**Corded robotic pool cleaner, entry model**

**Who and why**
- Owners of private pools want a clean floor and walls without brushing by hand.
- We sell it under our own brand and have it built under contract. One plain version, one fixed cycle, no radio.
- Volume: 40,000 a year.
- This is a cheap product in its class. Cost decides between designs that both work.

**What it must do**
- Clean the floor of a 10 × 5 m pool in one two-hour cycle, and climb and scrub the walls.
- Filter at least 13 m³ of water an hour and catch grit down to 0.15 mm.
- Hold at least 1.5 litres of dirt. The owner empties it without turning the robot over.
- Shed its water when lifted out, but keep its dirt.

**Limits**
- At most 410 mm long, 400 mm wide and 220 mm high, without the cable, to suit our carton.
- At most 6.5 kg.

**Supply**
- Our existing poolside unit gives 30 V DC, up to 5 A, and has the on/off button.
- It feeds the robot through 14 m of two-core floating cable, 9 mm across.
- The robot is rated at 110 W.

**Loads and environment**
- Chlorinated water up to 35 °C, sand and full sun.
- Sealed to IP68 at 4 m depth.
- People lift it by its handle while it is full of water, or haul it up by its cable: 120 N on either.

**Safety and service**
- A child's test finger of 5.6 mm must not reach moving blades.
- Wear parts and the cable must be replaceable with a screwdriver, without opening the sealed electrics.

---

## What the wall demands

13 m³/h is 3.6 l/s. The robot should sink, but only just, because its tracks must carry its wet weight up a wall. I plan for 5.2 kg without the cable and 4.6 litres displaced, so about 6 N. Both figures are estimates to be weighed.

Two things press it to the wall:

- **Jet.** A 74 mm duct less a 14 mm hub leaves 4,150 mm². The water leaves at 0.87 m/s and pushes back with 3.6 × 0.87 = 3 N.
- **Suction.** Rubber lips round the inlet stop 4 mm above the floor. With their corner gaps they leave about 2,400 mm² open. At 1.5 m/s the pressure falls by 1.1 kPa, and over 164 × 56 mm that gives 10 N.

That makes 13 N. With friction of 0.6 the grip is 8 N.

| Running gear | Grip on the wall | Result |
|---|---|---|
| Four wheels, two driven | half the load: 4 N | slides, 6 N needed |
| Two tracks | the whole load: 8 N | climbs with a clean filter, by these estimates |

So it gets tracks, and they are its foremost part, so that they meet the wall first.

## Steering and the number of wet shafts

One drive motor with a reversing jet would save a sealed shaft, but could not turn the robot on purpose. I take one gear motor per track and steer by skidding. The motors lie end to end across the robot. Each is 107.5 mm long with its plug, which leaves 16 mm between them for leads.

A third gear motor for the brush would add another shaft seal. Instead the right front wheel drives the brush through an idler: 43/19 × 34/29 = 2.65. At 35 rpm of the wheel the brush turns at 93 rpm, and its tips run 2.5 times as fast as the track. The price is that the brush stops whenever the right track stops.

| Axis | Needed | Given |
|---|---|---|
| Drive wheel | about 1 N m: climbing 3 N × 47 mm = 0.14, brush 3 N × 45 mm × 2.65 = 0.36, skidding at most 19 N × 0.6 × 47 mm = 0.54 | 4.2 N m rated |
| Propeller | 3.6 l/s × 5 kPa = 18 W of water power | 0.22 N m at 2,800 rpm = 64 W |

The drive reserve covers seal drag, track bending and grit, which are not yet measured. While the pump takes its rated 72 W, the limit of 100 W for all motors leaves each drive about half its rated torque, 2.1 N m, so the reserve is then twofold and not fourfold. A smaller motor may do.

The pinion has 14 teeth and the wheel 43. At 1.5 N m the tooth force is 1.5 / 0.014 = 107 N, 36 mm out from the motor's face. I therefore put a plain bush in a long nose of the motor cap, inside the pinion, 10 mm from the middle of the mesh.

## Tracks without a tensioner

A sliding axle would need guides that sand can jam. The track is moulded 8 mm short instead. Stretched by 1 %, its 34 × 4.8 mm belt pulls with 163 mm² × 0.01 × 25 MPa, about 40 N in each run. TPU relaxes with time, and the 1 N m needed takes 11 N from the slack run, so the pull left after a season has to be measured before release. Rated motor torque would give 89 N at the belt and slacken one run completely, but in water the track slips long before that.

## Pump and filter in one straight path

At 2,800 rpm, 3.6 l/s and 0.5 m of head, the specific speed is about 280, which calls for an axial propeller. Water enters below, lifts a check flap, passes the basket's mesh, flows over the sealed box and leaves upward.

A bag under the hull would be simpler, but has to be emptied upside down. The basket lifts out of the top. It holds about 173 × 83 × 145 mm, or 2 litres. Its four 100 micron panels have some 40,000 mm² of windows, so the water crosses them at 0.09 m/s.

When the robot is lifted, the check flap falls shut on the dirt. Eight rubber flaps open over about 3,600 mm² of holes and let the water out.

## Keeping 4 m of water out

All electrics sit in one box with three shaft seals. At 4 m the pressure is 39 kPa. A 3.5 mm wall over 84 mm, taken as simply supported, sees 0.75 × 0.039 × 84² / 3.5² = 17 MPa. Glass-filled PP breaks at some 80 MPa, but creep at 35 °C and the lid's holes still have to be worked out. The pump motor's bronze nose stands in the stream and gives off heat there.

Two foam floats of 0.14 litre each sit high in the shell and help to keep the robot upright.

## Pieces at 40,000 a year

This volume repays moulds for nearly everything, so shapes get draft and walls near 3 mm.

| Pieces | Material | Process |
|---|---|---|
| Hull, top shell, lid, track frames, covers, wheel caps, cable plate | ASA, for sun | injection moulding |
| Wheels, discs, gears, pinions, roller caps and stub, button | acetal | injection moulding |
| Wheel, idler and roller bushes | HDPE | injection moulding |
| Tracks | TPU | injection moulding |
| Motor box, its lid and caps, propeller | PP-GF30 | injection moulding |
| Duct | PP | injection moulding, four slides between its screw lugs and its guard |
| Basket and its handle | PP | injection moulding |
| Inlet flap | PC | injection moulding |
| Brush sleeve | TPE (soft PVC) | injection moulding round a core, four slides |
| Roller tube | PVC | extruded, sawn, drilled |
| Lips, drain flaps | EPDM | pressed |
| Box gasket | silicone | pressed |
| Floats | foam | moulded |
| Filter panels | woven fabric | die cut, welded in |
| Springs | stainless 304 and 301 | coiled, bent |
| Board | FR4 | reflow soldered |

Motors, seals, shaft bushes, O-rings, socket, cable with moulded plug, and screws are bought. Wet screws are stainless 316.

## Cable and leads

A screwed plate anchors the cable's strain relief in the top shell. From there it lies slack to an angled plug on the box, so no pull reaches the seal. Inside, five plug-in leads serve supply, drives, pump and Hall sensors.

## Building and repairing it

1. Fit motors, seals and pinions to their caps. Close the box and test it for leaks. Add duct and propeller.
2. Pull flaps and lips into the hull and lower the box onto its ledges.
3. Hold the roller between the arms and push its gear and stub in from outside.
4. Add the idler, then frames, wheels, tracks and side covers.
5. Stand the basket in place, plug in the cable, and screw on the top shell.

The brush sleeve comes off with four screws. The cable comes off with its plate and the top shell. Neither job opens the box.

A drive pinion comes off once the side cover, the track and the rear wheel are off. A driven spring pin would need a punch, so the cross pin is a slotted set screw, M3 × 16, in the shaft's tapped hole. At 1.5 N m each of its ends bears 130 N, and its core sees 130 N × 2.25 mm / 1.34 mm³ = 220 MPa. At the motor's peak torque this becomes 420 MPa, too near the 450 MPa at which cold-worked A4-70 yields, so the drives' limit of 1.8 A must come down towards the rated 1 A. The bush behind the pinion is 0.03 mm over its seat: about 1.3 MPa on 160 mm², with friction of 0.2, holds it with some 40 N. Two notches in the cap's nose let a screwdriver under its flange. This doesn't open the box either.

## Check against the brief

| Target | Verdict |
|---|---|
| 10 × 5 m floor in 2 h | To be tested. 10.4 m/min × 0.215 m × 120 min = 270 m², five times the floor |
| Climb walls | To be tested. 8 N of grip against 6 N, less with a full filter: 13 % less flow already leaves only 6 N. If it slides, the floats must grow |
| 13 m³/h | To be tested. Needs 28 % pump efficiency at 5 kPa, or 32 % if the propeller's guard adds 0.7 kPa to that |
| 0.15 mm grit | Missed as drawn. The 100 micron weave stops it, but 0.35 mm stays open between the basket's rim and the lid, and the basket stands on the hull without a gasket. Both places need a seal, which the model lacks, and then a test |
| 1.5 litres, emptied upright | Met, about 2 litres |
| Shed water, keep dirt | To be tested |
| 410 × 400 × 220 mm | Met: 365 × 360 × 200 over stretched tracks |
| 6.5 kg | Met by estimate without the cable: 5.2 kg. Not shown with it: 14 m that float weigh up to 0.9 kg, which makes 6.1 kg, too close for an estimate. Both have to be weighed |
| 30 V, 110 W | Met by the controller's limit. All motors at their rating would take 72 + 48 = 120 W, so it holds them together to 100 W and leaves 10 W for the board, whose rails take 6.3 W at most. It keeps the pump to its rated 3 A, because the pump's peak of 4.8 A × 24 V = 115 W would break the limit alone. Below that it holds back the drives, and not the pump, whose flow presses the robot to the wall. 100 − 72 = 28 W gives each drive 0.58 A and about half its rated torque; it needs about a quarter |
| IP68 at 4 m | To be tested on every box |
| Chlorine, 35 °C, sun | To be tested, above all acetal and the lid springs |
| 120 N on the handle | To be tested. The bar sees 120 × 124 / 4 N mm, about 6 MPa; the shell's joints are unproven |
| 120 N on the cable | To be tested. Behind the end of its slot the plate is 8.75 × 4 mm: 60 N × 11.75 mm / 23.3 mm³ = 30 MPa. The notch at the slot comes on top, and ASA yields near 50 MPa, so a thicker plate has to be worked out |
| 5.6 mm finger | Met with the lid shut: slots are 5 mm at most. Met with the lid open and the basket out: a guard divides the 10 mm gap that leads to the propeller into openings of 4.5 mm |
| Service without opening the electrics | Met for tracks, wheels, their bushes, brush, basket, cable, drive pinions and the bushes behind them. Missed for the drive shafts' seals, which are fitted from inside the box. Question to the buyer: may a workshop change all three shaft seals and test the box for leaks again? |
| Low cost | Not costed. Moulds, bought parts and assembly must be priced before release |

No switch stops the pump when the lid is opened, so the owner must use the poolside button. With the basket out, the 10 mm gap between the sealed box and the duct would let a child's finger through to the propeller. A ring on twelve posts, moulded in one with the duct, therefore stands in this gap. It leaves about 1,900 of 2,400 mm², so the water passes at 1.9 m/s instead of 1.5. That may cost 0.7 kPa, and the flow has to be tested with it.

The seals are still to be settled. The design must not be released without the buyer's consent to a workshop for them. If the buyer refuses, the motor cap needs a seat that takes its seal from outside, behind the bush. This has to be worked out, and the model below doesn't have it.

The motors' combined peaks would exceed the supply, at 8.4 A × 24 V = 200 W against 150 W. The controller's limit of 100 W rules them out.

design.py (build123d, millimetres) builds the pieces and their assembly, and ends with product, the parts list, where each made piece names the folder of its shop programs. Its other words: bodies: what moves as one, the first standing still; joins: how the copies of a body hold; joints: a tree, each at 0 in the pose drawn; after: joints that move first; holds_by: the pair that keeps a setting, or hand, or load; stops: copies that meet at the end of a range; couples: gears, screws, belts and cables; rolls: how it runs on the floor; springs: their two ends; cables: drawn only; order: each copy with the way it comes from, and how far; show: about six seconds of the product at work; comes_out: pulls right out; along: threaded on before the wire is fixed; limbs: a latch, tab or flap that bends as part of its piece; yearly: how many are made in a year; spec: the ratings, loads, sizes and flows of such a product; drives: what moves each axis. Part 1 of 3:

FILE: design.py
"""Corded, tracked pool cleaner. The brush is at the front, toward -y."""
import functools
import math

from build123d import *


CUT, KEEP = Mode.SUBTRACT, Mode.INTERSECT
SIDES = (1, -1)
WALL, DRAFT = 3, 0.6
FAR = 300  # past the whole robot

# Screws in plastic: 4.2 x 13 for the body, 3.5 x 13 for the sealed unit, 2.9 x 9.5 for the board
PILOT, CLEAR, BOSS = 3.3, 4.6, 8.6
SMALL_PILOT, SMALL_CLEAR, SMALL_BOSS = 2.8, 3.9, 7.6

# Tracks and wheels; the places across the robot are distances from its middle
AXLE_Y, AXLE_Z = 131.5, 51
TRACK_X, TRACK_W = 163, 34
TRACK_R, BELT = 45, 4.8
TRACK_Y = AXLE_Y - 2  # the track is moulded 8 short, and its wheels stretch it to about 40 N in each run; drawn at its free length
TREADS, TREAD_PHASE = 44, 4
TRACK_TEETH, WHEEL_TEETH, TOOTH_H = 80, 29, 3.5  # one pitch of 10.3 on the middle of the belt
WHEEL_X, WHEEL_W, RING_W, HUB_W, WEB = 147.5, 26, 9.5, 19.5, 2.8
RIM_R, HUB_D = 38.5, 31
JOURNAL_D, BUSH_D, JOURNAL_END = 22.5, 26.5, 167.4
DISC_T, COVER_X, HOOKS, HOOK_W, HOOK_L = 2.6, 177, 4, 11, 6.5

# Gears
MODULE, FACE, SHIFT, BACKLASH = 2, 8, 0.3, 0.2
PINION_TEETH, RING_TEETH = 14, 43
SMALL_TEETH, LARGE_TEETH, BRUSH_TEETH = 19, 34, 29  # the idler's two gears and the roller's
DRIVE_SLOPE = 10
DRIVE_SPAN = MODULE * (PINION_TEETH + RING_TEETH) / 2 + 0.2  # the track's pull takes up the 0.2 in the wheel's bush
DRIVE_Y = AXLE_Y - DRIVE_SPAN * math.cos(math.radians(DRIVE_SLOPE))
DRIVE_Z = AXLE_Z + DRIVE_SPAN * math.sin(math.radians(DRIVE_SLOPE))
PINION_X, COLLAR_W, PINION_W, CROSS_PIN_X = 132, 7, 23, 159.5

# Brush roller
ROLLER_Y, ROLLER_Z, BRUSH_D, BRUSH_L = -132.5, 43.8, 90, 215  # the fins sweep 1.2 under the treads, as much as these can wear, so the floor always bends a row; drawn straight
SLEEVE_D, SLEEVE_L, TUBE_D, TUBE_WALL, TUBE_L = 50, 219, 45, 3.5, 230
FIN_ROWS, TABS, TAB_W, FIN_WEB, FIN_PHASE = 16, 9, 19, 4, -124
TAB_PITCH = (BRUSH_L - TAB_W) / (TABS - 1)
SLEEVE_SCREWS = [k * TAB_PITCH for k in (-3.5, -1.5, 1.5, 3.5)]
SEAM, SEAM_GAP, LOCK_W, LOCK_R, SLEEVE_PILOT = -16, 1.2, 17, 17.6, 1.7  # one edge of the sleeve hooks into the tube, the other is screwed down
ROLLER_CAP_D, ROLLER_CAP_X, ROLLER_CAP_END = 55, 110, 119.2
STUB_D, STUB_HEX, STUB_X, BRUSH_GEAR_X = 14, 11.8, 109, 132.6
ROLLER_BUSH_D, ROLLER_BOSS_X = 18, 131
IDLER_Y, IDLER_Z = MODULE * (RING_TEETH + SMALL_TEETH) / 2 - AXLE_Y, AXLE_Z
IDLER_POST_D, IDLER_BUSH_D, IDLER_SEAT_X, IDLER_POST_X = 13, 17, 130.6, 155

# Hull
FLOOR_Z, FLOOR, RIM_Z = 16, 3, 105
HULL_X, ROOM_X = 123.3, 120
STERN_Y, STERN_R, STERN_ROUND = 148, 630, 14
WELL_Y, WELL_Z, WELL_R, WELL_X = -77.5, 102, 40, 121.3
POD_R, POD_X, ARM_X, DOME_X = 41, 143.5, 115, 101
BULGE_R, POD_SEAM_Y, POD_CREASE_Y = 36.5, -74, -125
WINDOW_W, POCKET_X, SILL_X, SILL_TAB, ARCH_R, ARCH_Z = 52, 96, 128, 7, 42, 29
LEDGE_Z, LEDGE_W, UNIT_SCREW_X, UNIT_SCREW_Y, UNIT_PILOT = 98, 12.5, 128, 32.5, 10.5  # the sealed unit hangs on these
PANEL_X, PANEL_Y, PANEL_END, PANEL_DEEP, PANEL_RIB_X = 85, 23, 131, 8, 13
SPRUE_Y, SPRUE_Z, SPRUE_D = 6, 16.5, 7
INLET_Y, INLET_L, INLET_W, COLLAR_Z = -39, 142, 40, 27
GUIDE_X, GUIDE_YS, GUIDE_Z, GUIDE_FLARE = 38, (-54, -12), 57, 7  # ribs that lead the basket in
LIP_W, LIP_T, LIP_H, LIP_GAP = 9, 2, 12, 0.3
LONG_LIP, SHORT_LIP, SHORT_LIP_X = 144, 58, 79
LONG_PLUGS, SHORT_PLUGS = (-60, -20, 20, 60), (-18, 18)
VALVE_W, VALVE_L, VALVE_T, VALVE_R, VALVE_TAB, VALVE_SEAT = 30, 52, 2, 9, 15, 0.6
VALVE_X, VALVE_FRONT, VALVE_REAR = 103, -68, 39.5
SIDE_VALVES, SIDE_VALVE_Z = (-19, 15), 75  # four more valves drain into the pods
PLUG_D, VALVE_PLUGS = 3.5, ((-6, 8), (6, 8))
FRAME_T, FRAME_PAD = 2.5, 1.8
FRAME_SCREWS = [(-153, 74.5), (-96.5, 15), (-96.5, 85.8), (36.5, 76), (113.5, 26), (113.5, 76), (163.5, AXLE_Z)]
FRAME_DRAINS = [(-130, 34), (-76, 24), (36, 16), (AXLE_Y, 16)]  # middle and length of the notches that flood and drain the pods and the rear arms, and let sand out
COVER_SCREWS = [(-38, AXLE_Z), (38, AXLE_Z)]
SHELL_SCREWS = [(s * 128, y) for s in SIDES for y in (-112, 10, 122)]

# Sealed unit
MOTOR_X, MOTOR_D, MOTOR_PCD = 115.5, 36, 28
SHAFT_D, SHAFT_STEP, SHAFT_END_D, SHAFT_END = 8, 146, 7, 163
CAP_T, CAP_PCD, CAP_W, EAR_T = 4, 49, 80, 3.2
SEAL_D, SEAL_W, SEAL_AT = 14, 4, 2.1  # seat of a lip seal 8 x 14 x 4
NOSE_X, NOSE_BUSH_D, NOSE_BUSH_L = 144.5, 10, 6.5  # seat of a flanged plain bush 8 x 10 x 7.5
BOX_L, BOX_W, BOX_R, BOX_T = 202, 84, 10, 3.5
BOX_FLOOR, BOX_RIM, BOX_TOP, BOX_FLANGE, LID_FLANGE_T = 34, 90, 116, 13, 3.5
GASKET_D, GASKET_OUT, GROOVE_DEEP = 2.5, 3.2, 1.9
BOX_SCREWS = [(x, DRIVE_Y + s * 50.5) for s in SIDES for x in (-76, -38, 0, 38, 76)] + [(s * 109.5, DRIVE_Y + t * 32) for s in SIDES for t in SIDES]
PUMP_Y, PUMP_D, PUMP_L, PUMP_Z, PUMP_PCD, DOME_T = 80, 57, 55, 137.5, 38, 3.8
PUMP_NOSE_D, PUMP_NOSE_L, PUMP_PAD = 25, 12.5, 1  # M25 x 1.5
PUMP_SEAL_D, PUMP_SEAL_W = 19, 7  # seat of a lip seal 8 x 19 x 7
PROPELLER_D, PROPELLER_PITCH, PROPELLER_Z, PROPELLER_BORE, PROPELLER_H = 71, 45, 152, 11, 23
BLADES, BLADE_START, BLADE_ARC, BLADE_RISE, BLADE_T = 3, 12, 96, 7.5, 2.2
DUCT_D, DUCT_Z, DUCT_TOP, DUCT_PCD, DUCT_FOOT = 74, 151.5, 186.4, 56, 3
BOARD_AT, BOARD_L, BOARD_W, BOARD_R, BOARD_T = (63.5, DRIVE_Y, 84), 65, 75, 6, 1.6
BOARD_HOLES = [(s * 27.5, t * 32) for s in SIDES for t in SIDES]
SOCKETS = {"supply": (-17, 30.5), "left drive": (12, -32), "right drive": (-12, -32), "pump": (-26.5, 4), "Hall": (28, -4)}  # on the board
PLUG_HEIGHTS = {"supply": 16.5, "pump": 16.5, "left drive": 9.8, "right drive": 9.8, "Hall": 9.8}  # JST VH and XH, plugged in
DESICCANT_AT = (-60, DRIVE_Y + 29)
SUPPLY_AT, SUPPLY_HOLE, SUPPLY_TURN, CABLE_D = (84, 94), 16.2, 140, 9  # for a panel socket M16 x 1.5
ELBOW_Z, ELBOW_L = 20, 30  # of the cable's angled plug

# Top shell, lid and button
CROWN_Y, CROWN_Z, CROWN_R, SHOULDER_R, SHELL_DRAFT = 55, 186, 550, 18, 4
SKIRT_X, SKIRT_Z = 143, 97
HANDLE_L, HANDLE_BAR, HANDLE_LEG, HANDLE_R, HANDLE_DRAFT = 164, 15, 20, 110, 3
HANDLE_Y, HANDLE_Z, HANDLE_TOP = -171, 181, 200  # the tracks lead it by 11
HAND_ROOM, SCOOP = 46, 35  # behind the bar the shell slopes away
BAY_X, BAY_FRONT, BAY_REAR = 96.6, -79, 22
LID_LAP, LID_T, LID_GAP, LID_OPEN = 4, 2.8, 0.15, 120
HINGE_Y, HINGE_Z, HINGE_X, HINGE_R, HINGE_PIN_D, HINGE_PIN_L = 31.5, 190.5, 62, 4.3, 4, 35
EAR_HOLE, HOOD_HOLE = HINGE_PIN_D - 0.05, HINGE_PIN_D + 0.3
HINGES = [(s * HINGE_X, HINGE_Y, HINGE_Z) for s in SIDES]
HOOD_W, HOOD_ROOM, HOOD_ROOF, HEEL_R, EAR_W = 25, 16, 6.9, 9.4, 4
COIL_R, COIL_WIRE, COIL_PITCH, COIL_TURNS, COIL_LEGS, COIL_LEG_TURN = 3.1, 0.8, 0.85, 16, (9, 7.6), 60  # the lid's two springs
COIL_L = COIL_PITCH * (COIL_TURNS + COIL_LEG_TURN / 360)
PLINTH_Z, PLINTH_FRONT, TAB_X, TAB_FRONT = 168.4, -112, 45, -97
BUTTON_W, BUTTON_H, BUTTON_FRONT, BUTTON_REAR, BUTTON_TRAVEL = 33, 12, -111, -89, 5
NOSE_W, RAMP_H, RAMP = 24, 15.5, 55
BUTTON_POSTS = [(s * 7.7, -97.5) for s in SIDES]
SPRING_D, SPRING_WIRE, SPRING_FROM, SPRING_L = 6, 0.6, -105.9, 14.5
OUTLET_Z, OUTLET_D, OUTLET_H, OUTLET_EARS = 189, 80, 11, 49
GRILLE_PITCH, GRILLE_H = 13, 7  # its slots are 5 wide; a child's finger is 5.6
ANCHOR_AT, ANCHOR_Z, ANCHOR_HOLE, ANCHOR_NECK, ANCHOR_SCREWS = (-77, 107), 166, (27, 25), 14, 19  # the cable's plug passes the hole
PLATE_L, PLATE_W, PLATE_T = 50, 32, 4
FLOAT_AT, FLOAT_SIZE, FLOAT_PEG_Z = (83, 54, 119), (58, 50, 51), 140

# Basket
BASKET_X, BASKET_FRONT, BASKET_REAR, BASKET_T = 87, -70, 15, 3
LEAN_SIDE, LEAN_FRONT, LEAN_REAR = 2, 2, 1
MESH_FROM, MESH_H, MESH_LONG, MESH_SHORT, MESH_T = 6, 122, 166, 78, 0.3
THROAT_Z, LEDGE_T, CHIMNEY_Z = 17.5, 2, 44
THROAT_L, THROAT_W = INLET_L - 6, INLET_W - 6
FLAP_Y, FLAP_Z, FLAP_L, FLAP_W, FLAP_OPEN = -52.5, 22.3, 134, 29.5, 70
GRIP_Y, GRIP_Z = -32, 167


def polar(r, degrees):
    return r * math.cos(math.radians(degrees)), r * math.sin(math.radians(degrees))


def lean(height, degrees=DRAFT):
    return abs(height) * math.tan(math.radians(degrees))


def drawn(outline, z0, z1, draft=DRAFT, mode=Mode.ADD):
    """Extrudes an outline from z0 to z1, narrowing by its draft."""
    solid = Solid.extrude(Pos(0, 0, z0) * outline, (0, 0, z1 - z0))
    if draft:
        walls = [f for f in solid.faces() if abs(f.normal_at().Z) < 0.5]
        solid = solid.draft(walls, Plane.XY.offset(z0), draft if z1 > z0 else -draft)
    add(solid, mode=mode)


def oblong(length, width, r=0.0, at=(0, 0)):
    with BuildSketch() as outline:
        with Locations(at):
            RectangleRounded(length, width, r) if r else Rectangle(length, width)
    return outline.face()


def block(length, width, z0, z1, r=0.0, at=(0, 0), draft=DRAFT, mode=Mode.ADD):
    """A drafted pad, rib or pocket, at its full size on z0."""
    drawn(oblong(length, width, r, at), z0, z1, draft, mode)


def peg(d, z0, z1, draft=DRAFT, mode=Mode.ADD):
    """A drafted boss or cored hole, at its full size on z0."""
    foot, h = Plane((0, 0, z0), x_dir=(1, 0, 0), z_dir=(0, 0, z1 - z0)), abs(z1 - z0)
    add(Solid.make_cone(d / 2, d / 2 - lean(h, draft), h, foot) if draft else Solid.make_cylinder(d / 2, h, foot), mode=mode)


def bore(d, z0, z1):
    peg(d, z0, z1, 0, CUT)


def turned(*profile, mode=Mode.ADD):
    """Revolves (radius, z) corners about z."""
    add(Solid.revolve(Face(Wire.make_polygon([(r, 0, z) for r, z in profile])), 360, Axis.Z), mode=mode)


def ring(bore_d, d, z0, z1, mode=Mode.ADD, draft=DRAFT):
    """A round wall that thins from z0 to z1."""
    e = lean(z1 - z0, draft)
    turned((bore_d / 2, z0), (d / 2, z0), (d / 2 - e, z1), (bore_d / 2 + e, z1), mode=mode)


def section(plane, corners, reach=FAR, mode=Mode.ADD):
    """Runs a polygon through, to both sides of its plane."""
    face = plane.offset(-reach) * Face(Wire.make_polygon(corners))
    add(Solid.extrude(face, plane.z_dir * 2 * reach), mode=mode)


def gear_outline(teeth, shift=0.0, less=0.0):
    """Involute teeth of 20 degrees, the first on +x; less: taken off all round, for draft."""
    pitch, pressure = MODULE * teeth / 2, math.radians(20)
    base, tip, root = pitch * math.cos(pressure), pitch + MODULE * (1 + shift) - less, pitch - MODULE * (1.25 - shift) - less
    thick = MODULE * (math.pi / 2 + 2 * shift * math.tan(pressure)) - BACKLASH

    def half(r):
        angle = math.acos(min(base / r, 1))
        return math.degrees(thick / 2 / pitch + math.tan(pressure) - pressure - math.tan(angle) + angle - 1.15 * less / r)

    start, step, edges = max(base, root + 0.6), 360 / teeth, []
    flank = [(r, half(r)) for r in (start, (start + tip) / 2, tip)]
    foot = flank[0][1] + math.degrees(0.15 / root)
    for middle in (k * step for k in range(teeth)):
        rise, fall = ([polar(r, middle + s * a) for r, a in flank] for s in (-1, 1))
        edges += [Edge.make_line(polar(root, middle - foot), rise[0]), Edge.make_three_point_arc(*rise), Edge.make_line(rise[2], fall[2]),
                  Edge.make_three_point_arc(*fall[::-1]), Edge.make_line(fall[0], polar(root, middle + foot)), Edge.make_line(polar(root, middle + foot), polar(root, middle + step - foot))]
    return Wire(edges)


def gear(teeth, z0, z1, shift=0.0):
    """Teeth from z0 to z1; those wider than FACE have draft."""
    outline = Pos(0, 0, z0) * gear_outline(teeth, shift)
    if abs(z1 - z0) > FACE + 0.01:
        add(Solid.make_loft([outline, Pos(0, 0, z1) * gear_outline(teeth, shift, lean(z1 - z0))], ruled=True))
    else:
        add(Solid.extrude(Face(outline), (0, 0, z1 - z0)))


def meshed(phase, teeth, toward, other):
    """Where a tooth of the other gear stands, if one of this gear stands at phase."""
    return toward + 180 + (toward - phase) * teeth / other + 180 / other


def axle(side, x, y, z, phase=0.0):
    """The place of a piece whose own z points outward along a cross axis."""
    return Plane((side * x, y, z), x_dir=(0, *polar(1, phase)), z_dir=(side, 0, 0)).location


# ---------------------------------------------------------------- hull

def room_side(z):
    return ROOM_X + lean(z - FLOOR_Z - FLOOR)


@functools.cache
def stern(inside=False):
    """The floor and the bowed rear wall, as a body about the bow's centre."""
    t = FLOOR * inside
    r, low = STERN_R - t, FLOOR_Z + t
    wall = [(r + lean(RIM_Z - low), RIM_Z + 1)] if inside else [(r + lean(AXLE_Z - low), AXLE_Z), (r + lean(AXLE_Z - low) - lean(RIM_Z - AXLE_Z), RIM_Z)]
    with BuildPart() as body:
        with BuildSketch(Plane.XZ) as profile:
            Polygon((FAR, low), (r, low), *wall, (FAR, wall[-1][1]), align=None)
            fillet(profile.vertices().group_by(Axis.Y)[0].sort_by(Axis.X)[-1], STERN_ROUND - t)
        revolve(axis=Axis.Z, revolution_arc=180)
    return Pos(0, STERN_Y - STERN_R) * body.part


@functools.cache
def well(grow=0.0):
    """The well in which the roller turns."""
    with BuildPart() as body:
        with BuildSketch(Plane.YZ) as profile:
            Polygon((-FAR, -FAR), (WELL_Y + grow + lean(FAR + FLOOR_Z), -FAR), (WELL_Y + grow - lean(WELL_Z - FLOOR_Z), WELL_Z + grow), (-FAR, WELL_Z + grow), align=None)
            fillet(profile.vertices().group_by(Axis.Y)[-1].sort_by(Axis.X)[-1], WELL_R + grow)
        extrude(amount=FAR, both=True)
        if not grow:
            low, high = WELL_X + lean(FAR + AXLE_Z - POD_R), WELL_X - lean(RIM_Z - AXLE_Z + POD_R)
            section(Plane.XZ, [(-low, -FAR), (low, -FAR), (high, RIM_Z), (-high, RIM_Z)], mode=KEEP)
    return body.part


def bowed(half, front, rear, r_front, r_rear):
    """A plan with straight sides and a rear that follows the stern."""
    radius = STERN_R + rear - STERN_Y
    corner = STERN_Y - STERN_R + math.sqrt(radius**2 - half**2)
    with BuildSketch() as plan:
        with BuildLine():
            Polyline((-half, corner), (-half, front), (half, front), (half, corner))
            ThreePointArc((half, corner), (0, rear), (-half, corner))
        make_face()
        fillet(plan.vertices().group_by(Axis.Y)[-1], r_rear)
        fillet(plan.vertices().group_by(Axis.Y)[0], r_front)
    return plan.face()


def panel_recess(grow=0.0, mode=Mode.ADD):
    drawn(bowed(PANEL_X + grow, PANEL_Y - grow, PANEL_END + grow, 4 + grow, 4 + grow), FLOOR_Z, FLOOR_Z + PANEL_DEEP + FLOOR * bool(grow), 20, mode)


@functools.cache
def pocket(grow=0.0):
    """The arched pocket under the right drive shaft."""
    with BuildPart() as body:
        block(60, WINDOW_W + 2 * grow, AXLE_Z - POD_R - 1, ARCH_Z + 6, at=(POCKET_X - grow + 30, DRIVE_Y), draft=2)
        with Locations(axle(1, 0, DRIVE_Y, ARCH_Z - ARCH_R)):
            peg(2 * (ARCH_R + grow) + 0.4, POCKET_X + 60, POCKET_X - 10, mode=KEEP)
    return body.part


@functools.cache
def tub():
    with BuildPart() as body:
        block(2 * HULL_X, 2 * FAR, 0, RIM_Z, at=(0, FAR - AXLE_Y), draft=0)
        add(stern(), mode=KEEP)
    return body.part


def guide(tilt):
    """A rib that leads the basket's foot onto its seat; x = 0 is the side of the foot, which leans by tilt."""
    straight = 2 * COLLAR_Z - THROAT_Z + 3  # the foot is centred before its spigot reaches the collar
    with BuildPart() as rib:
        section(Plane.XZ, [(0.3 - lean(COLLAR_Z - FLOOR_Z, tilt), FLOOR_Z), (0.3 + lean(straight - COLLAR_Z, tilt), straight),
                           (GUIDE_FLARE, GUIDE_Z), (GUIDE_FLARE + 1.5, GUIDE_Z), (GUIDE_FLARE + 2, FLOOR_Z)], 2)
        block(4 * GUIDE_FLARE, 2.3, FLOOR_Z, GUIDE_Z + 1, mode=KEEP)
    return rib.part


@functools.cache
def hull_room():
    """The water space inside the hull."""
    low, high = FLOOR_Z + FLOOR, RIM_Z + 1
    with BuildPart() as room:
        section(Plane.XZ, [(-ROOM_X, low), (ROOM_X, low), (room_side(high), high), (-room_side(high), high)], AXLE_Y + 30)
        add(stern(True), mode=KEEP)
        add(well(FLOOR), mode=CUT)
        panel_recess(3.6, CUT)
        add([pocket(WALL), pocket(WALL).mirror(Plane.YZ)], mode=CUT)
        for s in SIDES:
            add([Pos(s * BASKET_X, y) * Rot(Z=90 - 90 * s) * guide(LEAN_SIDE) for y in GUIDE_YS], mode=CUT)
            add([Pos(s * GUIDE_X, BASKET_FRONT) * Rot(Z=-90) * guide(LEAN_FRONT), Pos(s * GUIDE_X, BASKET_REAR) * Rot(Z=90) * guide(LEAN_REAR)], mode=CUT)
    return room.part


@functools.cache
def rear_arm(inside=False):
    """The right rear arm, domed toward the middle, or the hollow in it."""
    t, e = WALL * inside, lean(POD_X - ARM_X) * (1 if inside else -1)
    front, end = DRIVE_Y + WINDOW_W / 2 + t, POD_X + inside
    with BuildPart() as arm:
        with BuildSketch() as profile:
            with BuildLine():
                Polyline((ARM_X + 0.4 * t, POD_R - t), (end, POD_R - t + e), (end, 0), (DOME_X + t, 0), (DOME_X + t + 0.5, 11))
                ThreePointArc((DOME_X + t + 0.5, 11), (DOME_X + t + 4.5, 28 - t), (ARM_X + 0.4 * t, POD_R - t))
            make_face()
        revolve(axis=Axis.X)
        split(bisect_by=Plane.XZ, keep=Keep.BOTTOM)
        extrude(arm.faces().sort_by(Axis.Y)[0], amount=AXLE_Y - front + 1)
        slant = lean(60) * (-1 if inside else 1)
        section(Plane.XY, [(HULL_X - 60, front - AXLE_Y - slant), (HULL_X + 60, front - AXLE_Y + slant), (HULL_X + 60, -FAR), (HULL_X - 60, -FAR)], mode=CUT)
    placed = Pos(0, AXLE_Y, AXLE_Z) * arm.part
    return placed - tub() if inside else placed


def pod_outline(inset=0.0):
    """The front pod from the side: round at the nose, swelling under the roller's gear, square at the drive window."""
    def tangent(way, drop):
        return math.degrees(math.atan2(way.Y, way.X) - math.acos(drop / way.length))

    r, small, rear = POD_R - inset, BULGE_R - inset, DRIVE_Y - WINDOW_W / 2 - inset
    nose, roller, seam = Vector(-AXLE_Y, AXLE_Z), Vector(ROLLER_Y, ROLLER_Z), Vector(POD_SEAM_Y, AXLE_Z - r)
    ahead, under = tangent(roller - nose, r - small), tangent(seam - roller, small)
    with BuildSketch() as outline:
        with BuildLine():
            top, low = CenterArc(nose, r, 90, ahead + 270), CenterArc(roller, small, ahead, under - ahead)
            Line(top @ 1, low @ 0)
            Polyline(low @ 1, seam, (rear, AXLE_Z - r), (rear, AXLE_Z + r), top @ 0)
        make_face()
    return outline.face()


def window_outline(inset=0.0, ledge=LEDGE_Z, top=RIM_Z + 1):
    """The drive window, about its shaft: it tapers down to the sill, and has a ledge at each side."""
    neck = WINDOW_W / 2 - 0.3 - inset
    half = [(neck - 2.8, ARCH_Z + 4 + inset), (neck, ledge), (neck + LEDGE_W, ledge), (neck + LEDGE_W + lean(top - ledge, 3), top)]
    return Face(Wire.make_polygon([(s * y, z - DRIVE_Z) for s in SIDES for y, z in half[::s]]))


def valve_places():
    """Each drain valve's seat: x across it, y from its fixed end, z into the hull."""
    z = FLOOR_Z + VALVE_SEAT
    floor = [Pos(s * VALVE_X, y, z) * Rot(Z=turn) for s in SIDES for y, turn in ((VALVE_FRONT, 0), (VALVE_REAR, 180))]
    walls = [Plane((s * (HULL_X - VALVE_SEAT), y, SIDE_VALVE_Z), x_dir=(0, s, 0), z_dir=(-s, 0, 0)).location for s in SIDES for y in SIDE_VALVES]
    return floor + walls


def lip_places():
    across = (INLET_W + LIP_W) / 2 + LIP_GAP
    long = [Pos(0, INLET_Y + s * across, FLOOR_Z) * Rot(Z=90 - 90 * s) for s in SIDES]
    return long, [Pos(s * SHORT_LIP_X, INLET_Y, FLOOR_Z) * Rot(Z=-90 * s) for s in SIDES]


def inlet_opening(mode=Mode.ADD):
    block(INLET_L + 0.2, INLET_W + 0.2, COLLAR_Z + 1, FLOOR_Z, 2, (0, INLET_Y), mode=mode)
    block(INLET_L + 2.4, INLET_W + 2.4, COLLAR_Z, COLLAR_Z - 2.5, 3.2, (0, INLET_Y), 30, mode)  # lead-in


def boss_cores(top=RIM_Z, deep=13.5, mode=Mode.ADD):
    """The pilot hole of a boss on the hull's side, and a slot that keeps it from sinking the wall."""
    peg(PILOT + 0.1, top + 1, top - deep, mode=mode)
    block(1.7, 5.6, top + 1, top - deep + 0.5, at=(-5.05, 0), mode=mode)


@functools.cache
def make_hull(sprue_off=True):
    keel = AXLE_Z - POD_R
    with BuildPart() as hull:
        add([tub(), rear_arm()])
        with Locations(Plane.YZ):
            drawn(pod_outline(), ROOM_X - 1, POD_X)
        section(Plane.XZ, [(0, 0), (WELL_X + lean(keel), 0), (WELL_X, keel), (ROOM_X - 1, FLOOR_Z), (0, FLOOR_Z)], DRIVE_Y + 1, CUT)  # the step down to the pod
        add([well(), hull_room()], mode=CUT)
        add(rear_arm(True), mode=CUT)
        with Locations(Plane.YZ):
            drawn(pod_outline(WALL), POD_X + 1, HULL_X, mode=CUT)
        add(sill())
        for y, z in ((POD_SEAM_Y, keel + 0.5), (POD_CREASE_Y, ROLLER_Z - BULGE_R + 0.7)):
            block(30, 0.8, z - 2, z, at=(WELL_X + 12, y), draft=3, mode=CUT)  # seams across the arm
        add(pocket() & Pos(HULL_X - 50, DRIVE_Y) * Solid.make_box(100, 100, 100, Plane((-50, -50, 0))), mode=CUT)
        with Locations(*[(POCKET_X, DRIVE_Y + s * 12.5) for s in SIDES]):
            block(3, 2.4, FLOOR_Z, FLOOR_Z + 3, mode=CUT)  # notches in the pocket's edge
        with Locations(Plane.YZ):
            with Locations(*FRAME_SCREWS[:-1]):
                peg(BOSS + 0.4, HULL_X - 1, POD_X)
            y, z = FRAME_SCREWS[0]
            with Locations(Pos(y, z) * Rot(Z=math.degrees(math.atan2(z - AXLE_Z, y + AXLE_Y)))):
                block(5, 5, HULL_X - 1, POD_X - FRAME_PAD - 0.5, at=(5, 0))  # ties the foremost boss to the wall
            with Locations(*FRAME_SCREWS[:-1]):
                peg(PILOT + 0.2, POD_X, HULL_X, mode=CUT)
            with Locations((ROLLER_Y, ROLLER_Z)):  # seat of the roller's bush
                peg(ROLLER_BUSH_D + 5, HULL_X - 1, ROLLER_BOSS_X)
                peg(ROLLER_BUSH_D, ROLLER_BOSS_X, ROOM_X - 1, mode=CUT)
                block(5, 3.4, ROLLER_BOSS_X, ROLLER_BOSS_X - 2.8, at=(ROLLER_BUSH_D / 2 + 1, 0), mode=CUT)
            with Locations(*[(DRIVE_Y + s * UNIT_SCREW_Y, LEDGE_Z - 6) for s in SIDES]):
                block(BOSS + 1, 13, HULL_X - 1, UNIT_SCREW_X + BOSS / 2)
            for x, y in SHELL_SCREWS[:3]:
                block(BOSS, RIM_Z - AXLE_Z - POD_R + 1.5, HULL_X - 1, x + BOSS / 2, at=(y, (RIM_Z + AXLE_Z + POD_R - 1.5) / 2 + 0.1))
        add(tail_boss())
        with Locations(axle(1, 0, *FRAME_SCREWS[-1])):
            peg(PILOT + 0.25, POD_X, ARM_X - 4, mode=CUT)
        with Locations(axle(1, 0, DRIVE_Y, DRIVE_Z)):
            drawn(window_outline(), UNIT_SCREW_X + BOSS, ROOM_X - 1, 0, CUT)
        with Locations(*SHELL_SCREWS[:3]):
            boss_cores(mode=CUT)
        with Locations(*[(UNIT_SCREW_X, DRIVE_Y + s * UNIT_SCREW_Y) for s in SIDES]):
            boss_cores(LEDGE_Z, UNIT_PILOT, CUT)
        block(2 * FAR, 2 * FAR, RIM_Z, RIM_Z + 5, draft=0, mode=CUT)

        # the ribbed panel under the motors
        panel_recess(mode=CUT)
        add(panel_ribs())
        for x, y, length in ((32, 45, 8), (PANEL_RIB_X + 2.6, 124.5, 5)):
            block(1.4, length, FLOOR_Z + PANEL_DEEP - 0.5, FLOOR_Z + PANEL_DEEP + 1.2, at=(x, y), mode=CUT)  # blind slots
        split(bisect_by=Plane.YZ)
        mirror(about=Plane.YZ)

        block(INLET_L + 4.6, INLET_W + 4.6, FLOOR_Z + 1, COLLAR_Z, 4, (0, INLET_Y))  # the collar on which the basket stands
        inlet_opening(CUT)
        for places, plugs in zip(lip_places(), (LONG_PLUGS, SHORT_PLUGS)):
            with Locations(*places), Locations(*[(x, 0.5) for x in plugs]):
                bore(PLUG_D, -1, FLOOR + 0.5)
        with Locations(*valve_places()):
            block(VALVE_W + 1.6, VALVE_L + 1.6, -VALVE_SEAT - 0.2, 0, VALVE_R + 0.8, (0, VALVE_L / 2), 10, CUT)
            with Locations(*VALVE_PLUGS):
                bore(PLUG_D, -1, FLOOR + 0.5)
            with Locations((0, VALVE_TAB + 17.5)), GridLocations(12, 15.5, 2, 2):
                block(9.5, 13, -0.5, FLOOR + 0.5, 2.5, draft=2, mode=CUT)
        with Locations((0, SPRUE_Y)):
            peg(12, FLOOR_Z + FLOOR, FLOOR_Z + FLOOR + 1.2, 60)
            peg(SPRUE_D + 2, FLOOR_Z, SPRUE_Z, 20, CUT)
            if sprue_off:  # the drill that takes it off leaves a dimple
                turned((0, SPRUE_Z), (SPRUE_D / 2, SPRUE_Z), (0, SPRUE_Z + lean(SPRUE_D / 2, 31)), mode=CUT)
        with Locations(Plane.YZ), Locations((IDLER_Y, IDLER_Z)):
            peg(IDLER_POST_D, HULL_X, IDLER_POST_X)
            with PolarLocations(0, 2, 45, 180):  # ribs that brace the post; the idler bears on them
                block(60, 2.2, HULL_X, IDLER_SEAT_X)
            peg(PILOT + 0.25, IDLER_POST_X, HULL_X, mode=CUT)
    return hull.part


def tail_boss():
    """The rearmost boss for the track frame stands in the dome of the arm, tied to its wall."""
    with BuildPart() as boss:
        with Locations(axle(1, 0, *FRAME_SCREWS[-1])):
            peg(BOSS + 0.7, DOME_X, POD_X)
            block(5, 5, DOME_X, POD_X - FRAME_PAD - 0.5, at=(5, 0))
        add(Pos(1, 0, 0) * rear_arm(), mode=KEEP)
    return boss.part


def sill():
    """The pocket's arch runs on between the pods, and a little further at its front corner."""
    with BuildPart() as arch:
        with Locations(axle(1, 0, DRIVE_Y, ARCH_Z - ARCH_R)):
            ring(2 * ARCH_R - 0.2, 2 * (ARCH_R + WALL) - 0.2, HULL_X - 1, SILL_X + SILL_TAB)
            block(WINDOW_W, FAR, SILL_X + SILL_TAB, SILL_X, at=(SILL_TAB, 0), draft=2, mode=CUT)
        block(2 * FAR, WINDOW_W + 2, FLOOR_Z, RIM_Z, at=(0, DRIVE_Y), draft=0, mode=KEEP)
    return arch.part


def panel_ribs():
    top, low = FLOOR_Z + PANEL_DEEP + 1, FLOOR_Z + 0.3
    corner = PANEL_END - 6
    with BuildPart() as ribs:
        for s in SIDES:
            with Locations(Pos(0, (PANEL_Y + corner) / 2) * Rot(Z=s * math.degrees(math.atan2(corner - PANEL_Y, 2 * PANEL_X)))):
                block(math.hypot(corner - PANEL_Y, 2 * PANEL_X), 1.6, top, low)
        block(1.9, PANEL_END - PANEL_Y + 1, top, low, at=(PANEL_RIB_X, (PANEL_Y + PANEL_END) / 2))
        for s in SIDES:
            block(7, 1.6, top, low + 3, at=(PANEL_X - 3, DRIVE_Y + s * 16.5))
    return ribs.part


def plug(length):
    """A pull-through plug on z = 0, for a wall of that thickness."""
    r = PLUG_D / 2
    turned((0, -0.5), (r, -0.5), (r, length), (r + 0.7, length), (r + 0.7, length + 0.5), (1, length + 3), (0, length + 3))


def make_drain_flap():
    with BuildPart() as flap:
        block(VALVE_W, VALVE_L, 0, -VALVE_T, VALVE_R, (0, VALVE_L / 2), 3)
        block(VALVE_W + 2, 2.4, -VALVE_T, -1, at=(0, VALVE_TAB), draft=20, mode=CUT)  # it bends at this groove
        with Locations(*VALVE_PLUGS):
            plug(FLOOR - VALVE_SEAT)
        with Locations(VALVE_PLUGS[0]):
            peg(3, -VALVE_T, 0.4 - VALVE_T, 20, CUT)  # dimple
    return flap.part


def lip(length, tabs, plugs):
    with BuildPart() as strip:
        block(length, LIP_W, 0, -LIP_T, draft=3)
        for k in range(tabs):
            block(length / tabs - 1.2, 2.2, -1, -LIP_H, at=((k + 0.5 - tabs / 2) * length / tabs, LIP_W / 2 - 1.4), draft=2)
        with Locations(*[(x, 0.5) for x in plugs]):
            plug(FLOOR)
    return strip.part


def make_long_lip():
    return lip(LONG_LIP, 6, LONG_PLUGS)


def make_short_lip():
    return lip(SHORT_LIP, 3, SHORT_PLUGS)


# ---------------------------------------------------------------- running gear

def make_right_track_frame():
    """Closes the pods and carries both journals; z = 0 lies on the pods' rims."""
    end, post = JOURNAL_END - POD_X, COVER_X - POD_X - 6.5
    axles = [(s * AXLE_Y, AXLE_Z) for s in SIDES]
    with BuildPart() as frame:
        with BuildSketch():
            with Locations((0, AXLE_Z)):
                SlotCenterToCenter(2 * AXLE_Y, 2 * POD_R - 1)
            with Locations((DRIVE_Y, 0)):
                RectangleRounded(WINDOW_W, 2 * (DRIVE_Z + 19), 8, mode=CUT)  # notch for the pinion
            with Locations((0, 32)), GridLocations(10, 1, 7, 1):
                SlotOverall(22, 5, rotation=90, mode=CUT)  # the side valves drain through these
        extrude(amount=FRAME_T)
        with BuildSketch():  # pads behind the journals; the rear one is a close pilot in its arm, and sets the drive's mesh
            for at, r in zip(axles, (POD_R - WALL + 0.15, POD_R - WALL - 0.3)):
                with Locations(at):
                    Circle(r)
            with Locations((DRIVE_Y, AXLE_Z)):
                Rectangle(WINDOW_W + 2 * WALL - 0.15, 2 * POD_R, mode=CUT)
            with Locations(*FRAME_SCREWS):
                Circle(BOSS / 2 + 0.5, mode=CUT)
        extrude(amount=-FRAME_PAD)
        block(150, 2, FRAME_T, FRAME_T + 8, at=(10, AXLE_Z + POD_R - 5))
        block(86, 2, FRAME_T, FRAME_T + 8, at=(-18, AXLE_Z - POD_R + 5))
        for s in SIDES:
            block(66, 2, 0, -2.5, at=(-7, AXLE_Z + s * (POD_R - WALL - 1.3)), draft=5)
        for y, length in FRAME_DRAINS:
            block(length, 34, FRAME_T, -FRAME_PAD, 4, (y, 0), 1, CUT)
        with Locations((IDLER_Y, IDLER_Z)):
            peg(46.4, FRAME_T, -FRAME_PAD, 1, CUT)
        with Locations((-78, AXLE_Z + 35), (AXLE_Y, AXLE_Z + 33)):
            peg(4, FRAME_T, -FRAME_PAD, 1, CUT)  # the air leaves the pods here
        with Locations(*axles):
            peg(JOURNAL_D, FRAME_T, end)
            block(JOURNAL_D + 7, 4, FRAME_T, FRAME_T + 1.1)  # lugs that key the bush
            peg(JOURNAL_D - 5, -FRAME_PAD, end - WALL, mode=CUT)
            peg(BOSS, end - WALL, end - 13)
            peg(PILOT + 0.1, end, end - 13, mode=CUT)
        with Locations(*COVER_SCREWS):
            peg(BOSS + 0.6, FRAME_T, post)
            peg(PILOT + 0.15, post, post - 13, mode=CUT)
            peg(CLEAR, 0, post - 13, mode=CUT)
        with Locations(*FRAME_SCREWS):
            bore(CLEAR, 0, FRAME_T)
    return frame.part


def make_left_track_frame():
    with BuildPart() as frame:
        mirror(make_right_track_frame(), about=Plane.YZ)
    return frame.part


def round_the_track(r, count, phase=0.0):
    """Even places round the track at radius r, from its rear end; x points outward."""
    arc, run = math.pi * r, 2 * TRACK_Y
    places = []
    for k in range(count):
        s = (arc / 2 + phase + k * 2 * (arc + run) / count) % (2 * (arc + run))
        half, s = divmod(s, arc + run)
        angle = min(s, arc) / arc * 180 - 90
        places.append(Rot(Z=180 * half) * Pos(TRACK_Y - max(s - arc, 0), 0) * Rot(Z=angle) * Pos(r, 0))
    return places


def make_track():
    """An endless belt, moulded short. Its mould is an oval, not a round ring"""
    first = WHEEL_X + RING_W + WEB + 0.6 - TRACK_X
    last = WHEEL_X + WHEEL_W - 0.5 - TRACK_X
    spacing = (4 * TRACK_Y + 2 * math.pi * AXLE_Z) / TREADS
    with BuildPart() as track:
        with BuildSketch():
            SlotCenterToCenter(2 * TRACK_Y, 2 * (TRACK_R + BELT))
            SlotCenterToCenter(2 * TRACK_Y, 2 * TRACK_R, mode=CUT)
        extrude(amount=TRACK_W / 2, both=True)
        chamfer([e for f in track.faces().filter_by(Plane.XY) for e in f.outer_wire().edges()], 0.8)
        with BuildSketch():  # paired cross ribs
            with Locations(*round_the_track(AXLE_Z, TREADS, (TREAD_PHASE - TRACK_Y - math.pi * AXLE_Z / 2) % spacing)), Locations((0, -1.4), (0, 1.4)):
                Polygon((0, -0.5), (0, 0.5), (-1.6, 0.95), (-1.6, -0.95), align=None)
        extrude(amount=TRACK_W / 2 - 1.2, both=True)
        with BuildSketch(Plane.XY.offset(first)):  # driving teeth
            with Locations(*round_the_track(TRACK_R + BELT / 2, TRACK_TEETH)), Locations((-BELT / 2, 0)):
                Polygon((0.5, -2.8), (0.5, 2.8), (-TOOTH_H, 1.7), (-TOOTH_H, -1.7), align=None)
        extrude(amount=last - first)
    return track.part


def make_wheel():
    """A spoked wheel with a toothed rim, and a gear on its inner side; z = 0 is the gear's face."""
    top, bead = RING_W + WEB, WHEEL_W - HOOK_L
    with BuildPart() as body:
        gear(RING_TEETH, RING_W, 0, -SHIFT)
        peg(2 * RIM_R - 4, 0, RING_W, mode=CUT)
        peg(2 * TRACK_R - 0.1, RING_W, top, 0)
        ring(2 * RIM_R, 2 * (TRACK_R - TOOTH_H - 0.2), top, WHEEL_W, draft=1)
        with PolarLocations(0, WHEEL_TEETH):
            drawn(Face(Wire.make_polygon([(RIM_R + 1, -2), (TRACK_R - 0.1, -1.5), (TRACK_R - 0.1, 1.5), (RIM_R + 1, 2)])), top, WHEEL_W)
        turned((RIM_R + 1, bead), (RIM_R - 0.4, bead), (RIM_R - 0.4, bead + 0.6), (RIM_R + 1, bead + 4.6))  # bead for the cap
        peg(HUB_D + 0.6, top, HUB_W)
        peg(HUB_D + 0.7, RING_W, 0, 1)
        with PolarLocations(0, 4):  # three ribs on each spoke
            for y, start, end in ((-7, 13, RIM_R - 4), (0, 15, RIM_R + 0.5), (7, 13, RIM_R - 4)):
                block(end - start, 1.5, top, top + 2.5, at=((start + end) / 2, y))
        with BuildSketch(Plane.XY.offset(RING_W)) as windows:
            Circle(RIM_R - 2.4)
            Circle(26.3, mode=CUT)
            with PolarLocations(0, 2, angular_range=180):
                Rectangle(4 * RIM_R, 19, mode=CUT)
            fillet(windows.vertices(), 3)
        extrude(amount=WEB, mode=CUT)
        peg(BUSH_D + 0.3, 0, HUB_W, mode=CUT)
    return body.part


def make_wheel_bush():
    length = JOURNAL_END - POD_X - FRAME_T
    with BuildPart() as bush:
        peg(BUSH_D, 0, length)
        peg(HUB_D + 1, 0, 1.2, 0)
        peg(JOURNAL_D + 0.15, 0, length, mode=CUT)
        block(HUB_D + 4, 4.3, 0, 1.2, draft=0, mode=CUT)  # notches for the lugs
    return bush.part


def make_wheel_disc():
    with BuildPart() as disc:
        peg(HUB_D, 0, DISC_T, 3)
        bore(CLEAR, 0, DISC_T)
    return disc.part


def hook_window(mode=Mode.ADD):
    """The window over a barb of the wheel cap, on +x, down to the barb's back."""
    top, r = COVER_X - WHEEL_X - WHEEL_W + 0.5, RIM_R - 0.5
    with BuildPart() as window:
        turned((r - 0.6, top), (r + 2, top), (r + 1.35, -HOOK_L - 0.1), (r, -HOOK_L - 0.1))
        block(2 * r, HOOK_W + 1.8, top, -HOOK_L - 1, at=(r, 0), draft=3.5, mode=KEEP)
    add(window.part, mode=mode)


def make_wheel_cap():
    """z = 0 lies on the wheel's rim; the cap also keeps the track's teeth on."""
    top, r = COVER_X - WHEEL_X - WHEEL_W, RIM_R - 0.5
    with BuildPart() as hook:
        turned((r - 2.4, top - 2), (r + 0.55, top - 2), (r + 0.55, -HOOK_L - 1), (r - 0.5, -HOOK_L - 4), (r - 1.6, -HOOK_L - 4))
        block(2 * r, HOOK_W, top, -HOOK_L - 5, at=(r, 0), draft=1, mode=KEEP)
    with BuildPart() as cap:
        turned((0, top), (TRACK_R - 1.6, top), (TRACK_R - 0.6, top - 1.2), (TRACK_R - 0.5, 0), (r + 1.2, 0), (r + 1, top - 2.4), (0, top - 2.4))
        turned((30, top + 0.1), (30.4, top - 0.5), (31.6, top - 0.5), (32, top + 0.1), mode=CUT)
        with PolarLocations(0, HOOKS):
            add(hook.part)
            hook_window(CUT)
    return cap.part


def side_cover_outline(inset=0.0):
    with BuildSketch() as outline:
        Rectangle(2 * (AXLE_Y - 22), 2 * (RIM_R + 1.5 - inset))
        with Locations((-AXLE_Y, 0), (AXLE_Y, 0)):
            Circle(TRACK_R + 2 + inset, mode=CUT)
        fillet(outline.vertices(), 4 - inset)
    return outline.face()


def make_side_cover():
    """Fills the track's loop between the wheels; z = 0 is the face that bears on the frame's posts."""
    top = 6.5
    with BuildPart() as cover:
        drawn(side_cover_outline(), -2, top, 2)
        drawn(side_cover_outline(2.4), -2, top - WEB, 2, CUT)
        with Locations(*[(y, 0) for y, _ in COVER_SCREWS]):
            peg(14, top - WEB, -2)
            peg(9.4, top, WALL, 3, CUT)
            peg(BOSS + 0.5, -2, 0, 3, CUT)
            bore(CLEAR, 0, WALL)
        with GridLocations(10, 1, 5, 1):
            block(4, 44, top, top - WEB, 1.9, draft=3, mode=CUT)  # drain slots
    return cover.part


def make_drive_pinion():
    """Its skirt reaches over the nose of the motor cap, so that the teeth work close to the bush; z = 0 is the skirt's edge."""
    seat, pin, end = SHAFT_STEP - PINION_X, CROSS_PIN_X - PINION_X, SHAFT_END - PINION_X
    with BuildPart() as pinion:
        gear(PINION_TEETH, COLLAR_W, PINION_W, SHIFT)
        peg(24, COLLAR_W, 0)
        peg(18.8, 0, seat, 3, CUT)
        with BuildSketch() as cores:
            Circle(9.6)
            Circle(6.3, mode=CUT)
            Rectangle(24, 8.8, mode=CUT)
        for core in cores.faces():
            drawn(core, PINION_W, seat + WEB, 1, CUT)
        peg(12.4, PINION_W, end)
        block(17, 8.6, PINION_W, end, 2)
        block(20, 3.2, end, pin - 1.6, mode=CUT)  # slot for the cross pin, which also keeps the pinion on
        with GridLocations(16, 1, 2, 1):
            block(3.2, 3, pin, seat + WEB, mode=CUT)  # cored out below the pin's ends
        bore(SHAFT_END_D + 0.1, seat, end)
        peg(SHAFT_END_D + 0.1 + 2 * lean(end - seat - 6, 1), end, seat + 6, 1, CUT)  # it bears on the shaft under the loaded teeth
        peg(SHAFT_END_D + 0.5, seat, seat + 0.3, 45, CUT)
    return pinion.part


def make_brush_idler():
    """z = 0 is the inner face of its large gear."""
    foot, end, top = IDLER_SEAT_X + 1.5 - BRUSH_GEAR_X, IDLER_POST_X - 0.3 - BRUSH_GEAR_X, IDLER_POST_X - BRUSH_GEAR_X
    with BuildPart() as idler:
        gear(LARGE_TEETH, FACE, 0, SHIFT / 2)
        gear(SMALL_TEETH, FACE, top, SHIFT)
        peg(58, 0, FACE - WEB, mode=CUT)
        peg(28.6, top, FACE, 1.2, CUT)
        peg(IDLER_BUSH_D + 4.8, FACE - WEB, foot)
        peg(IDLER_BUSH_D + 4.8, FACE, end, 1.2)
        peg(IDLER_BUSH_D + 0.3, foot, end, mode=CUT)
    return idler.part


def make_idler_bush():
    """Takes the idler's wear off the hull; z = 0 lies on the ribs of the post, which key it."""
    end = IDLER_POST_X - 0.1 - IDLER_SEAT_X
    with BuildPart() as bush:
        peg(IDLER_BUSH_D, 1.2, end)
        peg(IDLER_BUSH_D + 7, 1.2, -1.5, 3)
        peg(IDLER_POST_D + 0.05, -1.5, end, mode=CUT)
        with PolarLocations(0, 2, angular_range=180):
            block(2 * IDLER_BUSH_D, 2.6, -1.5, 0, draft=3, mode=CUT)
    return bush.part


def hexagon(across):
    with BuildSketch() as outline:
        RegularPolygon(across / 2, 6, major_radius=False)
    return outline.face()


def stub():
    """The journal and hexagon that reach through the bush into a roller cap; z = 0 is the thrust face."""
    shoulder, tip = ROLLER_CAP_END + 0.1 - BRUSH_GEAR_X, STUB_X - BRUSH_GEAR_X
    peg(STUB_D + 0.3, 0, shoulder)
    drawn(hexagon(STUB_HEX), shoulder, tip)
    peg(9.2, FACE, tip + WALL, mode=CUT)
    bore(CLEAR, tip, 0)


def make_brush_gear():
    with BuildPart() as part:
        gear(BRUSH_TEETH, 0, FACE)
        ring(14.4, 47.4, FACE, WEB, CUT)
        stub()
    return part.part


def make_roller_stub():
    with BuildPart() as part:
        peg(ROLLER_BUSH_D + 5, 0, WEB, 3)
        stub()
    return part.part


def make_roller_bush():
    """z = 0 is the underside of its flange."""
    tip = ROLLER_CAP_END + 0.4 - ROLLER_BOSS_X
    with BuildPart() as bush:
        peg(ROLLER_BUSH_D - 0.2, 0, tip)
        block(3, 3, 0, -2.5, at=(ROLLER_BUSH_D / 2 + 0.7, 0))  # key
        peg(ROLLER_BUSH_D + 5, 0, 1.2, 0)
        peg(STUB_D + 0.6, 1.2, tip, mode=CUT)
    return bush.part


def make_roller_cap():
    """z = 0 is the inner edge of its rim."""
    end, socket, face = ROLLER_CAP_END - ROLLER_CAP_X, STUB_X - ROLLER_CAP_X, TUBE_L / 2 - ROLLER_CAP_X
    spigot = TUBE_D - 2 * TUBE_WALL - 0.5
    with BuildPart() as cap:
        turned((0, end), (10, end), (11, face + 2.8), (ROLLER_CAP_D / 2 - 1.2, face + 2.8), (ROLLER_CAP_D / 2 - 0.1, face + 1.6), (ROLLER_CAP_D / 2, 0), (SLEEVE_D / 2 + 0.3, 0), (SLEEVE_D / 2 + 0.2, face), (0, face))
        ring(spigot - 5, spigot, face, face - 18)
        with PolarLocations(spigot / 2 - 1, 4):
            block(6, 3.6, face - 18.5, face, mode=CUT)  # slots for the tube's ribs
        block(9, LOCK_W + 0.8, face - 18.5, face, at=(spigot / 2 - 2.5, 0), mode=CUT)  # and for its thick side
        with PolarLocations(ROLLER_CAP_D / 2, 2, 45):
            block(0.6, 1, face + 3, 0, draft=0, mode=CUT)  # seams across the rim
        peg(STUB_HEX + 6.4, face, socket - WALL)
        peg(BOSS, socket - WALL, socket - 12)
        drawn(hexagon(STUB_HEX + 0.15), end, socket - 0.6, mode=CUT)
        peg(7.6, socket - 0.6, socket, 10)  # the stub bears here, clear of its gate
        peg(PILOT + 0.1, socket, socket - 12, mode=CUT)
        with PolarLocations(13.6, 4, 45):
            bore(4, face, end)  # the tube floods and drains here
    return cap.part


def sleeve_hook(less=0.0):
    """The slanted groove beside the sleeve's seam, or with less the edge that hooks into it."""
    def side(r, y):
        return r, y - lean(TUBE_D / 2 + 1 - r, 27)

    return Face(Wire.make_polygon([side(LOCK_R + less, -3.7 + less), side(TUBE_D / 2 + 1, -3.7 + less), side(TUBE_D / 2 + 1, -0.5 - less), side(LOCK_R + less, -0.5 - less)]))


def tube_section():
    with BuildSketch() as outline:
        Circle(TUBE_D / 2)
        Circle(TUBE_D / 2 - TUBE_WALL, mode=CUT)
        with PolarLocations(TUBE_D / 2 - TUBE_WALL - 1, 3, 90, 270):
            Rectangle(3, 2.8)  # driving ribs
        with Locations((LOCK_R, 0)):
            Rectangle(4, LOCK_W)
        add(sleeve_hook(), mode=CUT)
    return outline.face()


def sleeve_screw_places():
    """In the gaps of the first row of tabs; z points outward from the roller's axis."""
    return [Pos(0, 0, z) * Rot(Y=90) for z in SLEEVE_SCREWS]


def make_roller_tube():
    with BuildPart() as tube:
        extrude(tube_section(), amount=TUBE_L / 2, both=True)
        with Locations(*[Rot(Z=-SEAM) * place for place in sleeve_screw_places()]):
            bore(SLEEVE_PILOT, 12, TUBE_D)
    return tube.part


def sleeve_seam(mode=Mode.ADD):
    block(5, SEAM_GAP, -TUBE_L / 2, TUBE_L / 2, at=polar((SLEEVE_D + TUBE_D) / 4 + 0.5, SEAM), draft=0, mode=mode)


def fin_row(gaps):
    """A fin along z that so many notches part into tabs, down to a low web."""
    half, web, tip = (TAB_PITCH - TAB_W) / 2, SLEEVE_D / 2 + FIN_WEB, BRUSH_D / 2
    with BuildPart() as row:
        drawn(Face(Wire.make_polygon([(SLEEVE_D / 2 - 1, -1.15), (tip, -0.75), (tip, 0.75), (SLEEVE_D / 2 - 1, 1.15)])), -BRUSH_L / 2, BRUSH_L / 2, 0)
        with Locations(*[(0, 0, (k - (gaps - 1) / 2) * TAB_PITCH) for k in range(gaps)]):
            section(Plane.XZ, [(web, 0.5 - half), (tip + 1, -half), (tip + 1, half), (web, half - 0.5)], 3, CUT)
    return row.part


def make_brush_sleeve():
    """Sixteen rows of tabs, every other one shifted by half a tab. With its four screws out it peels off between the caps."""
    rows = fin_row(TABS - 1), fin_row(TABS)
    with BuildPart() as sleeve:
        peg(SLEEVE_D, -SLEEVE_L / 2, SLEEVE_L / 2, 0)
        add([Rot(Z=k * 360 / FIN_ROWS) * rows[k % 2] for k in range(FIN_ROWS)])
        bore(TUBE_D, -TUBE_L, TUBE_L)
        drawn(Rot(Z=SEAM) * sleeve_hook(0.15), -SLEEVE_L / 2, SLEEVE_L / 2, 0)
        sleeve_seam(CUT)
        with Locations(*sleeve_screw_places()):
            bore(2.4, 0, BRUSH_D)
            bore(4.8, SLEEVE_D / 2 - 0.2, BRUSH_D)
    return sleeve.part


# ---------------------------------------------------------------- sealed unit

def box_block(out, z0, z1, draft=1.0, mode=Mode.ADD):
    """The box's plan, that far outside its inner wall."""
    block(BOX_L + 2 * out, BOX_W + 2 * out, z0, z1, BOX_R + out, (0, DRIVE_Y), draft, mode)


def box_room(mode=Mode.ADD):
    box_block(0, BOX_RIM, BOX_FLOOR + BOX_T, mode=mode)

def end_relief(mode=Mode.ADD):
    """Draft under the flange, over each motor's neck."""
    with Locations(*[axle(s, 0, DRIVE_Y, DRIVE_Z) for s in SIDES]):
        block(54, 2 * (BOX_RIM - 3.6 - DRIVE_Z), MOTOR_X + 1, BOX_L / 2 + BOX_T, draft=1, mode=mode)


def make_motor_box():
    ends = [axle(s, 0, DRIVE_Y, DRIVE_Z) for s in SIDES]
    with BuildPart() as box:
        box_block(BOX_T, BOX_RIM - 1, BOX_FLOOR)
        fillet(box.edges().group_by(Axis.Z)[0], 4)
        box_block(BOX_FLANGE, BOX_RIM, BOX_RIM - 4)
        with Locations(*BOX_SCREWS):
            peg(SMALL_BOSS, BOX_RIM - 4, BOX_RIM - 13)
            peg(SMALL_PILOT + 0.1, BOX_RIM, BOX_RIM - 11, mode=CUT)
        with Locations(*[(x, DRIVE_Y) for x in (-57, -19, 19, 57)]):
            block(2.2, BOX_W + 2 * BOX_T + 9, BOX_RIM - 4, BOX_FLOOR - 3)  # ribs against the water's pressure
        end_relief(CUT)
        with Locations(*ends):
            peg(MOTOR_D + 9, BOX_L / 2 - 1, MOTOR_X)
            with PolarLocations(CAP_PCD / 2, 4, 45):
                block(SMALL_BOSS + 2, SMALL_BOSS, BOX_L / 2 - 1, MOTOR_X, 3, (-1, 0))
                peg(SMALL_PILOT + 0.1, MOTOR_X, MOTOR_X - 12.3, mode=CUT)
            peg(MOTOR_D + 0.7, MOTOR_X, BOX_L / 2 - 2, mode=CUT)
        box_room(CUT)
        with Locations(BOARD_AT[:2]), Locations(*BOARD_HOLES):  # posts, cored from outside; a floor parts the core from the screw's hole
            peg(8.4, BOX_FLOOR + BOX_T, BOARD_AT[2])
            peg(2.35, BOARD_AT[2], BOARD_AT[2] - 9, mode=CUT)
            peg(4.8, BOX_FLOOR, BOARD_AT[2] - 12, mode=CUT)
        with Locations(DESICCANT_AT):  # the desiccant is tucked into this fence
            block(53.6, 19.6, BOX_FLOOR + BOX_T, BOX_FLOOR + BOX_T + 7, 4.6)
            block(49.8, 15.8, BOX_FLOOR + BOX_T + 7, BOX_FLOOR + BOX_T, 2.9, mode=CUT)
        with BuildSketch(Plane.XY.offset(BOX_RIM)):  # the gasket's groove
            with Locations((0, DRIVE_Y)):
                for out, mode in ((GASKET_OUT + 1.6, Mode.ADD), (GASKET_OUT - 1.6, CUT)):
                    RectangleRounded(BOX_L + 2 * out, BOX_W + 2 * out, BOX_R + out, mode=mode)
        extrude(amount=-GROOVE_DEEP, mode=CUT)
    return box.part


def make_box_gasket():
    path = oblong(BOX_L + 2 * GASKET_OUT, BOX_W + 2 * GASKET_OUT, BOX_R + GASKET_OUT).outer_wire()
    with BuildPart() as gasket:
        with BuildSketch(Plane(path @ 0, z_dir=path % 0)):
            Circle(GASKET_D / 2)
        sweep(path=path)
    return gasket.part


def box_lid_room(mode=Mode.ADD):
    box_block(-2.6, BOX_RIM - 3, BOX_TOP - BOX_T, mode=mode)
    with Locations((0, PUMP_Y)):
        peg(PUMP_D + 2.6, BOX_TOP - BOX_T - 1, PUMP_Z, 1, mode)


def make_box_lid():
    with BuildPart() as lid:
        box_block(0.3, BOX_RIM + 1, BOX_TOP)
        fillet(lid.edges().group_by(Axis.Z)[-1], 3)
        box_block(BOX_FLANGE, BOX_RIM, BOX_RIM + LID_FLANGE_T)
        box_block(-0.3, BOX_RIM, BOX_RIM - 3, 8)  # pilot in the box
        with Locations((0, PUMP_Y)):
            peg(PUMP_D + 2.6 + 2 * BOX_T, BOX_TOP - 1, PUMP_Z + DOME_T, 1)
            peg(PUMP_NOSE_D + 12, PUMP_Z + DOME_T, PUMP_Z + DOME_T + PUMP_PAD, 20)  # under the nut
            with PolarLocations(DUCT_PCD / 2, 4, 45):
                peg(SMALL_BOSS, PUMP_Z + 1, DUCT_Z)
                peg(SMALL_PILOT + 0.1, DUCT_Z, DUCT_Z - 11, mode=CUT)
            bore(PUMP_NOSE_D + 0.2, PUMP_Z, DUCT_Z)
            bore(PUMP_NOSE_D + 5.4, PUMP_Z, PUMP_Z + 1.5)  # seat of an O-ring 25 x 2
        box_lid_room(CUT)
        with Locations((0, PUMP_Y)), PolarLocations(PUMP_PCD / 2, 2):
            peg(3.8, PUMP_Z, PUMP_Z - 4, 2)  # the motor's torque bears on these
        with Locations(*BOX_SCREWS):
            bore(SMALL_CLEAR, BOX_RIM, BOX_RIM + LID_FLANGE_T)
        with Locations(SUPPLY_AT):
            bore(SUPPLY_HOLE, BOX_TOP - BOX_T, BOX_TOP)
    return lid.part
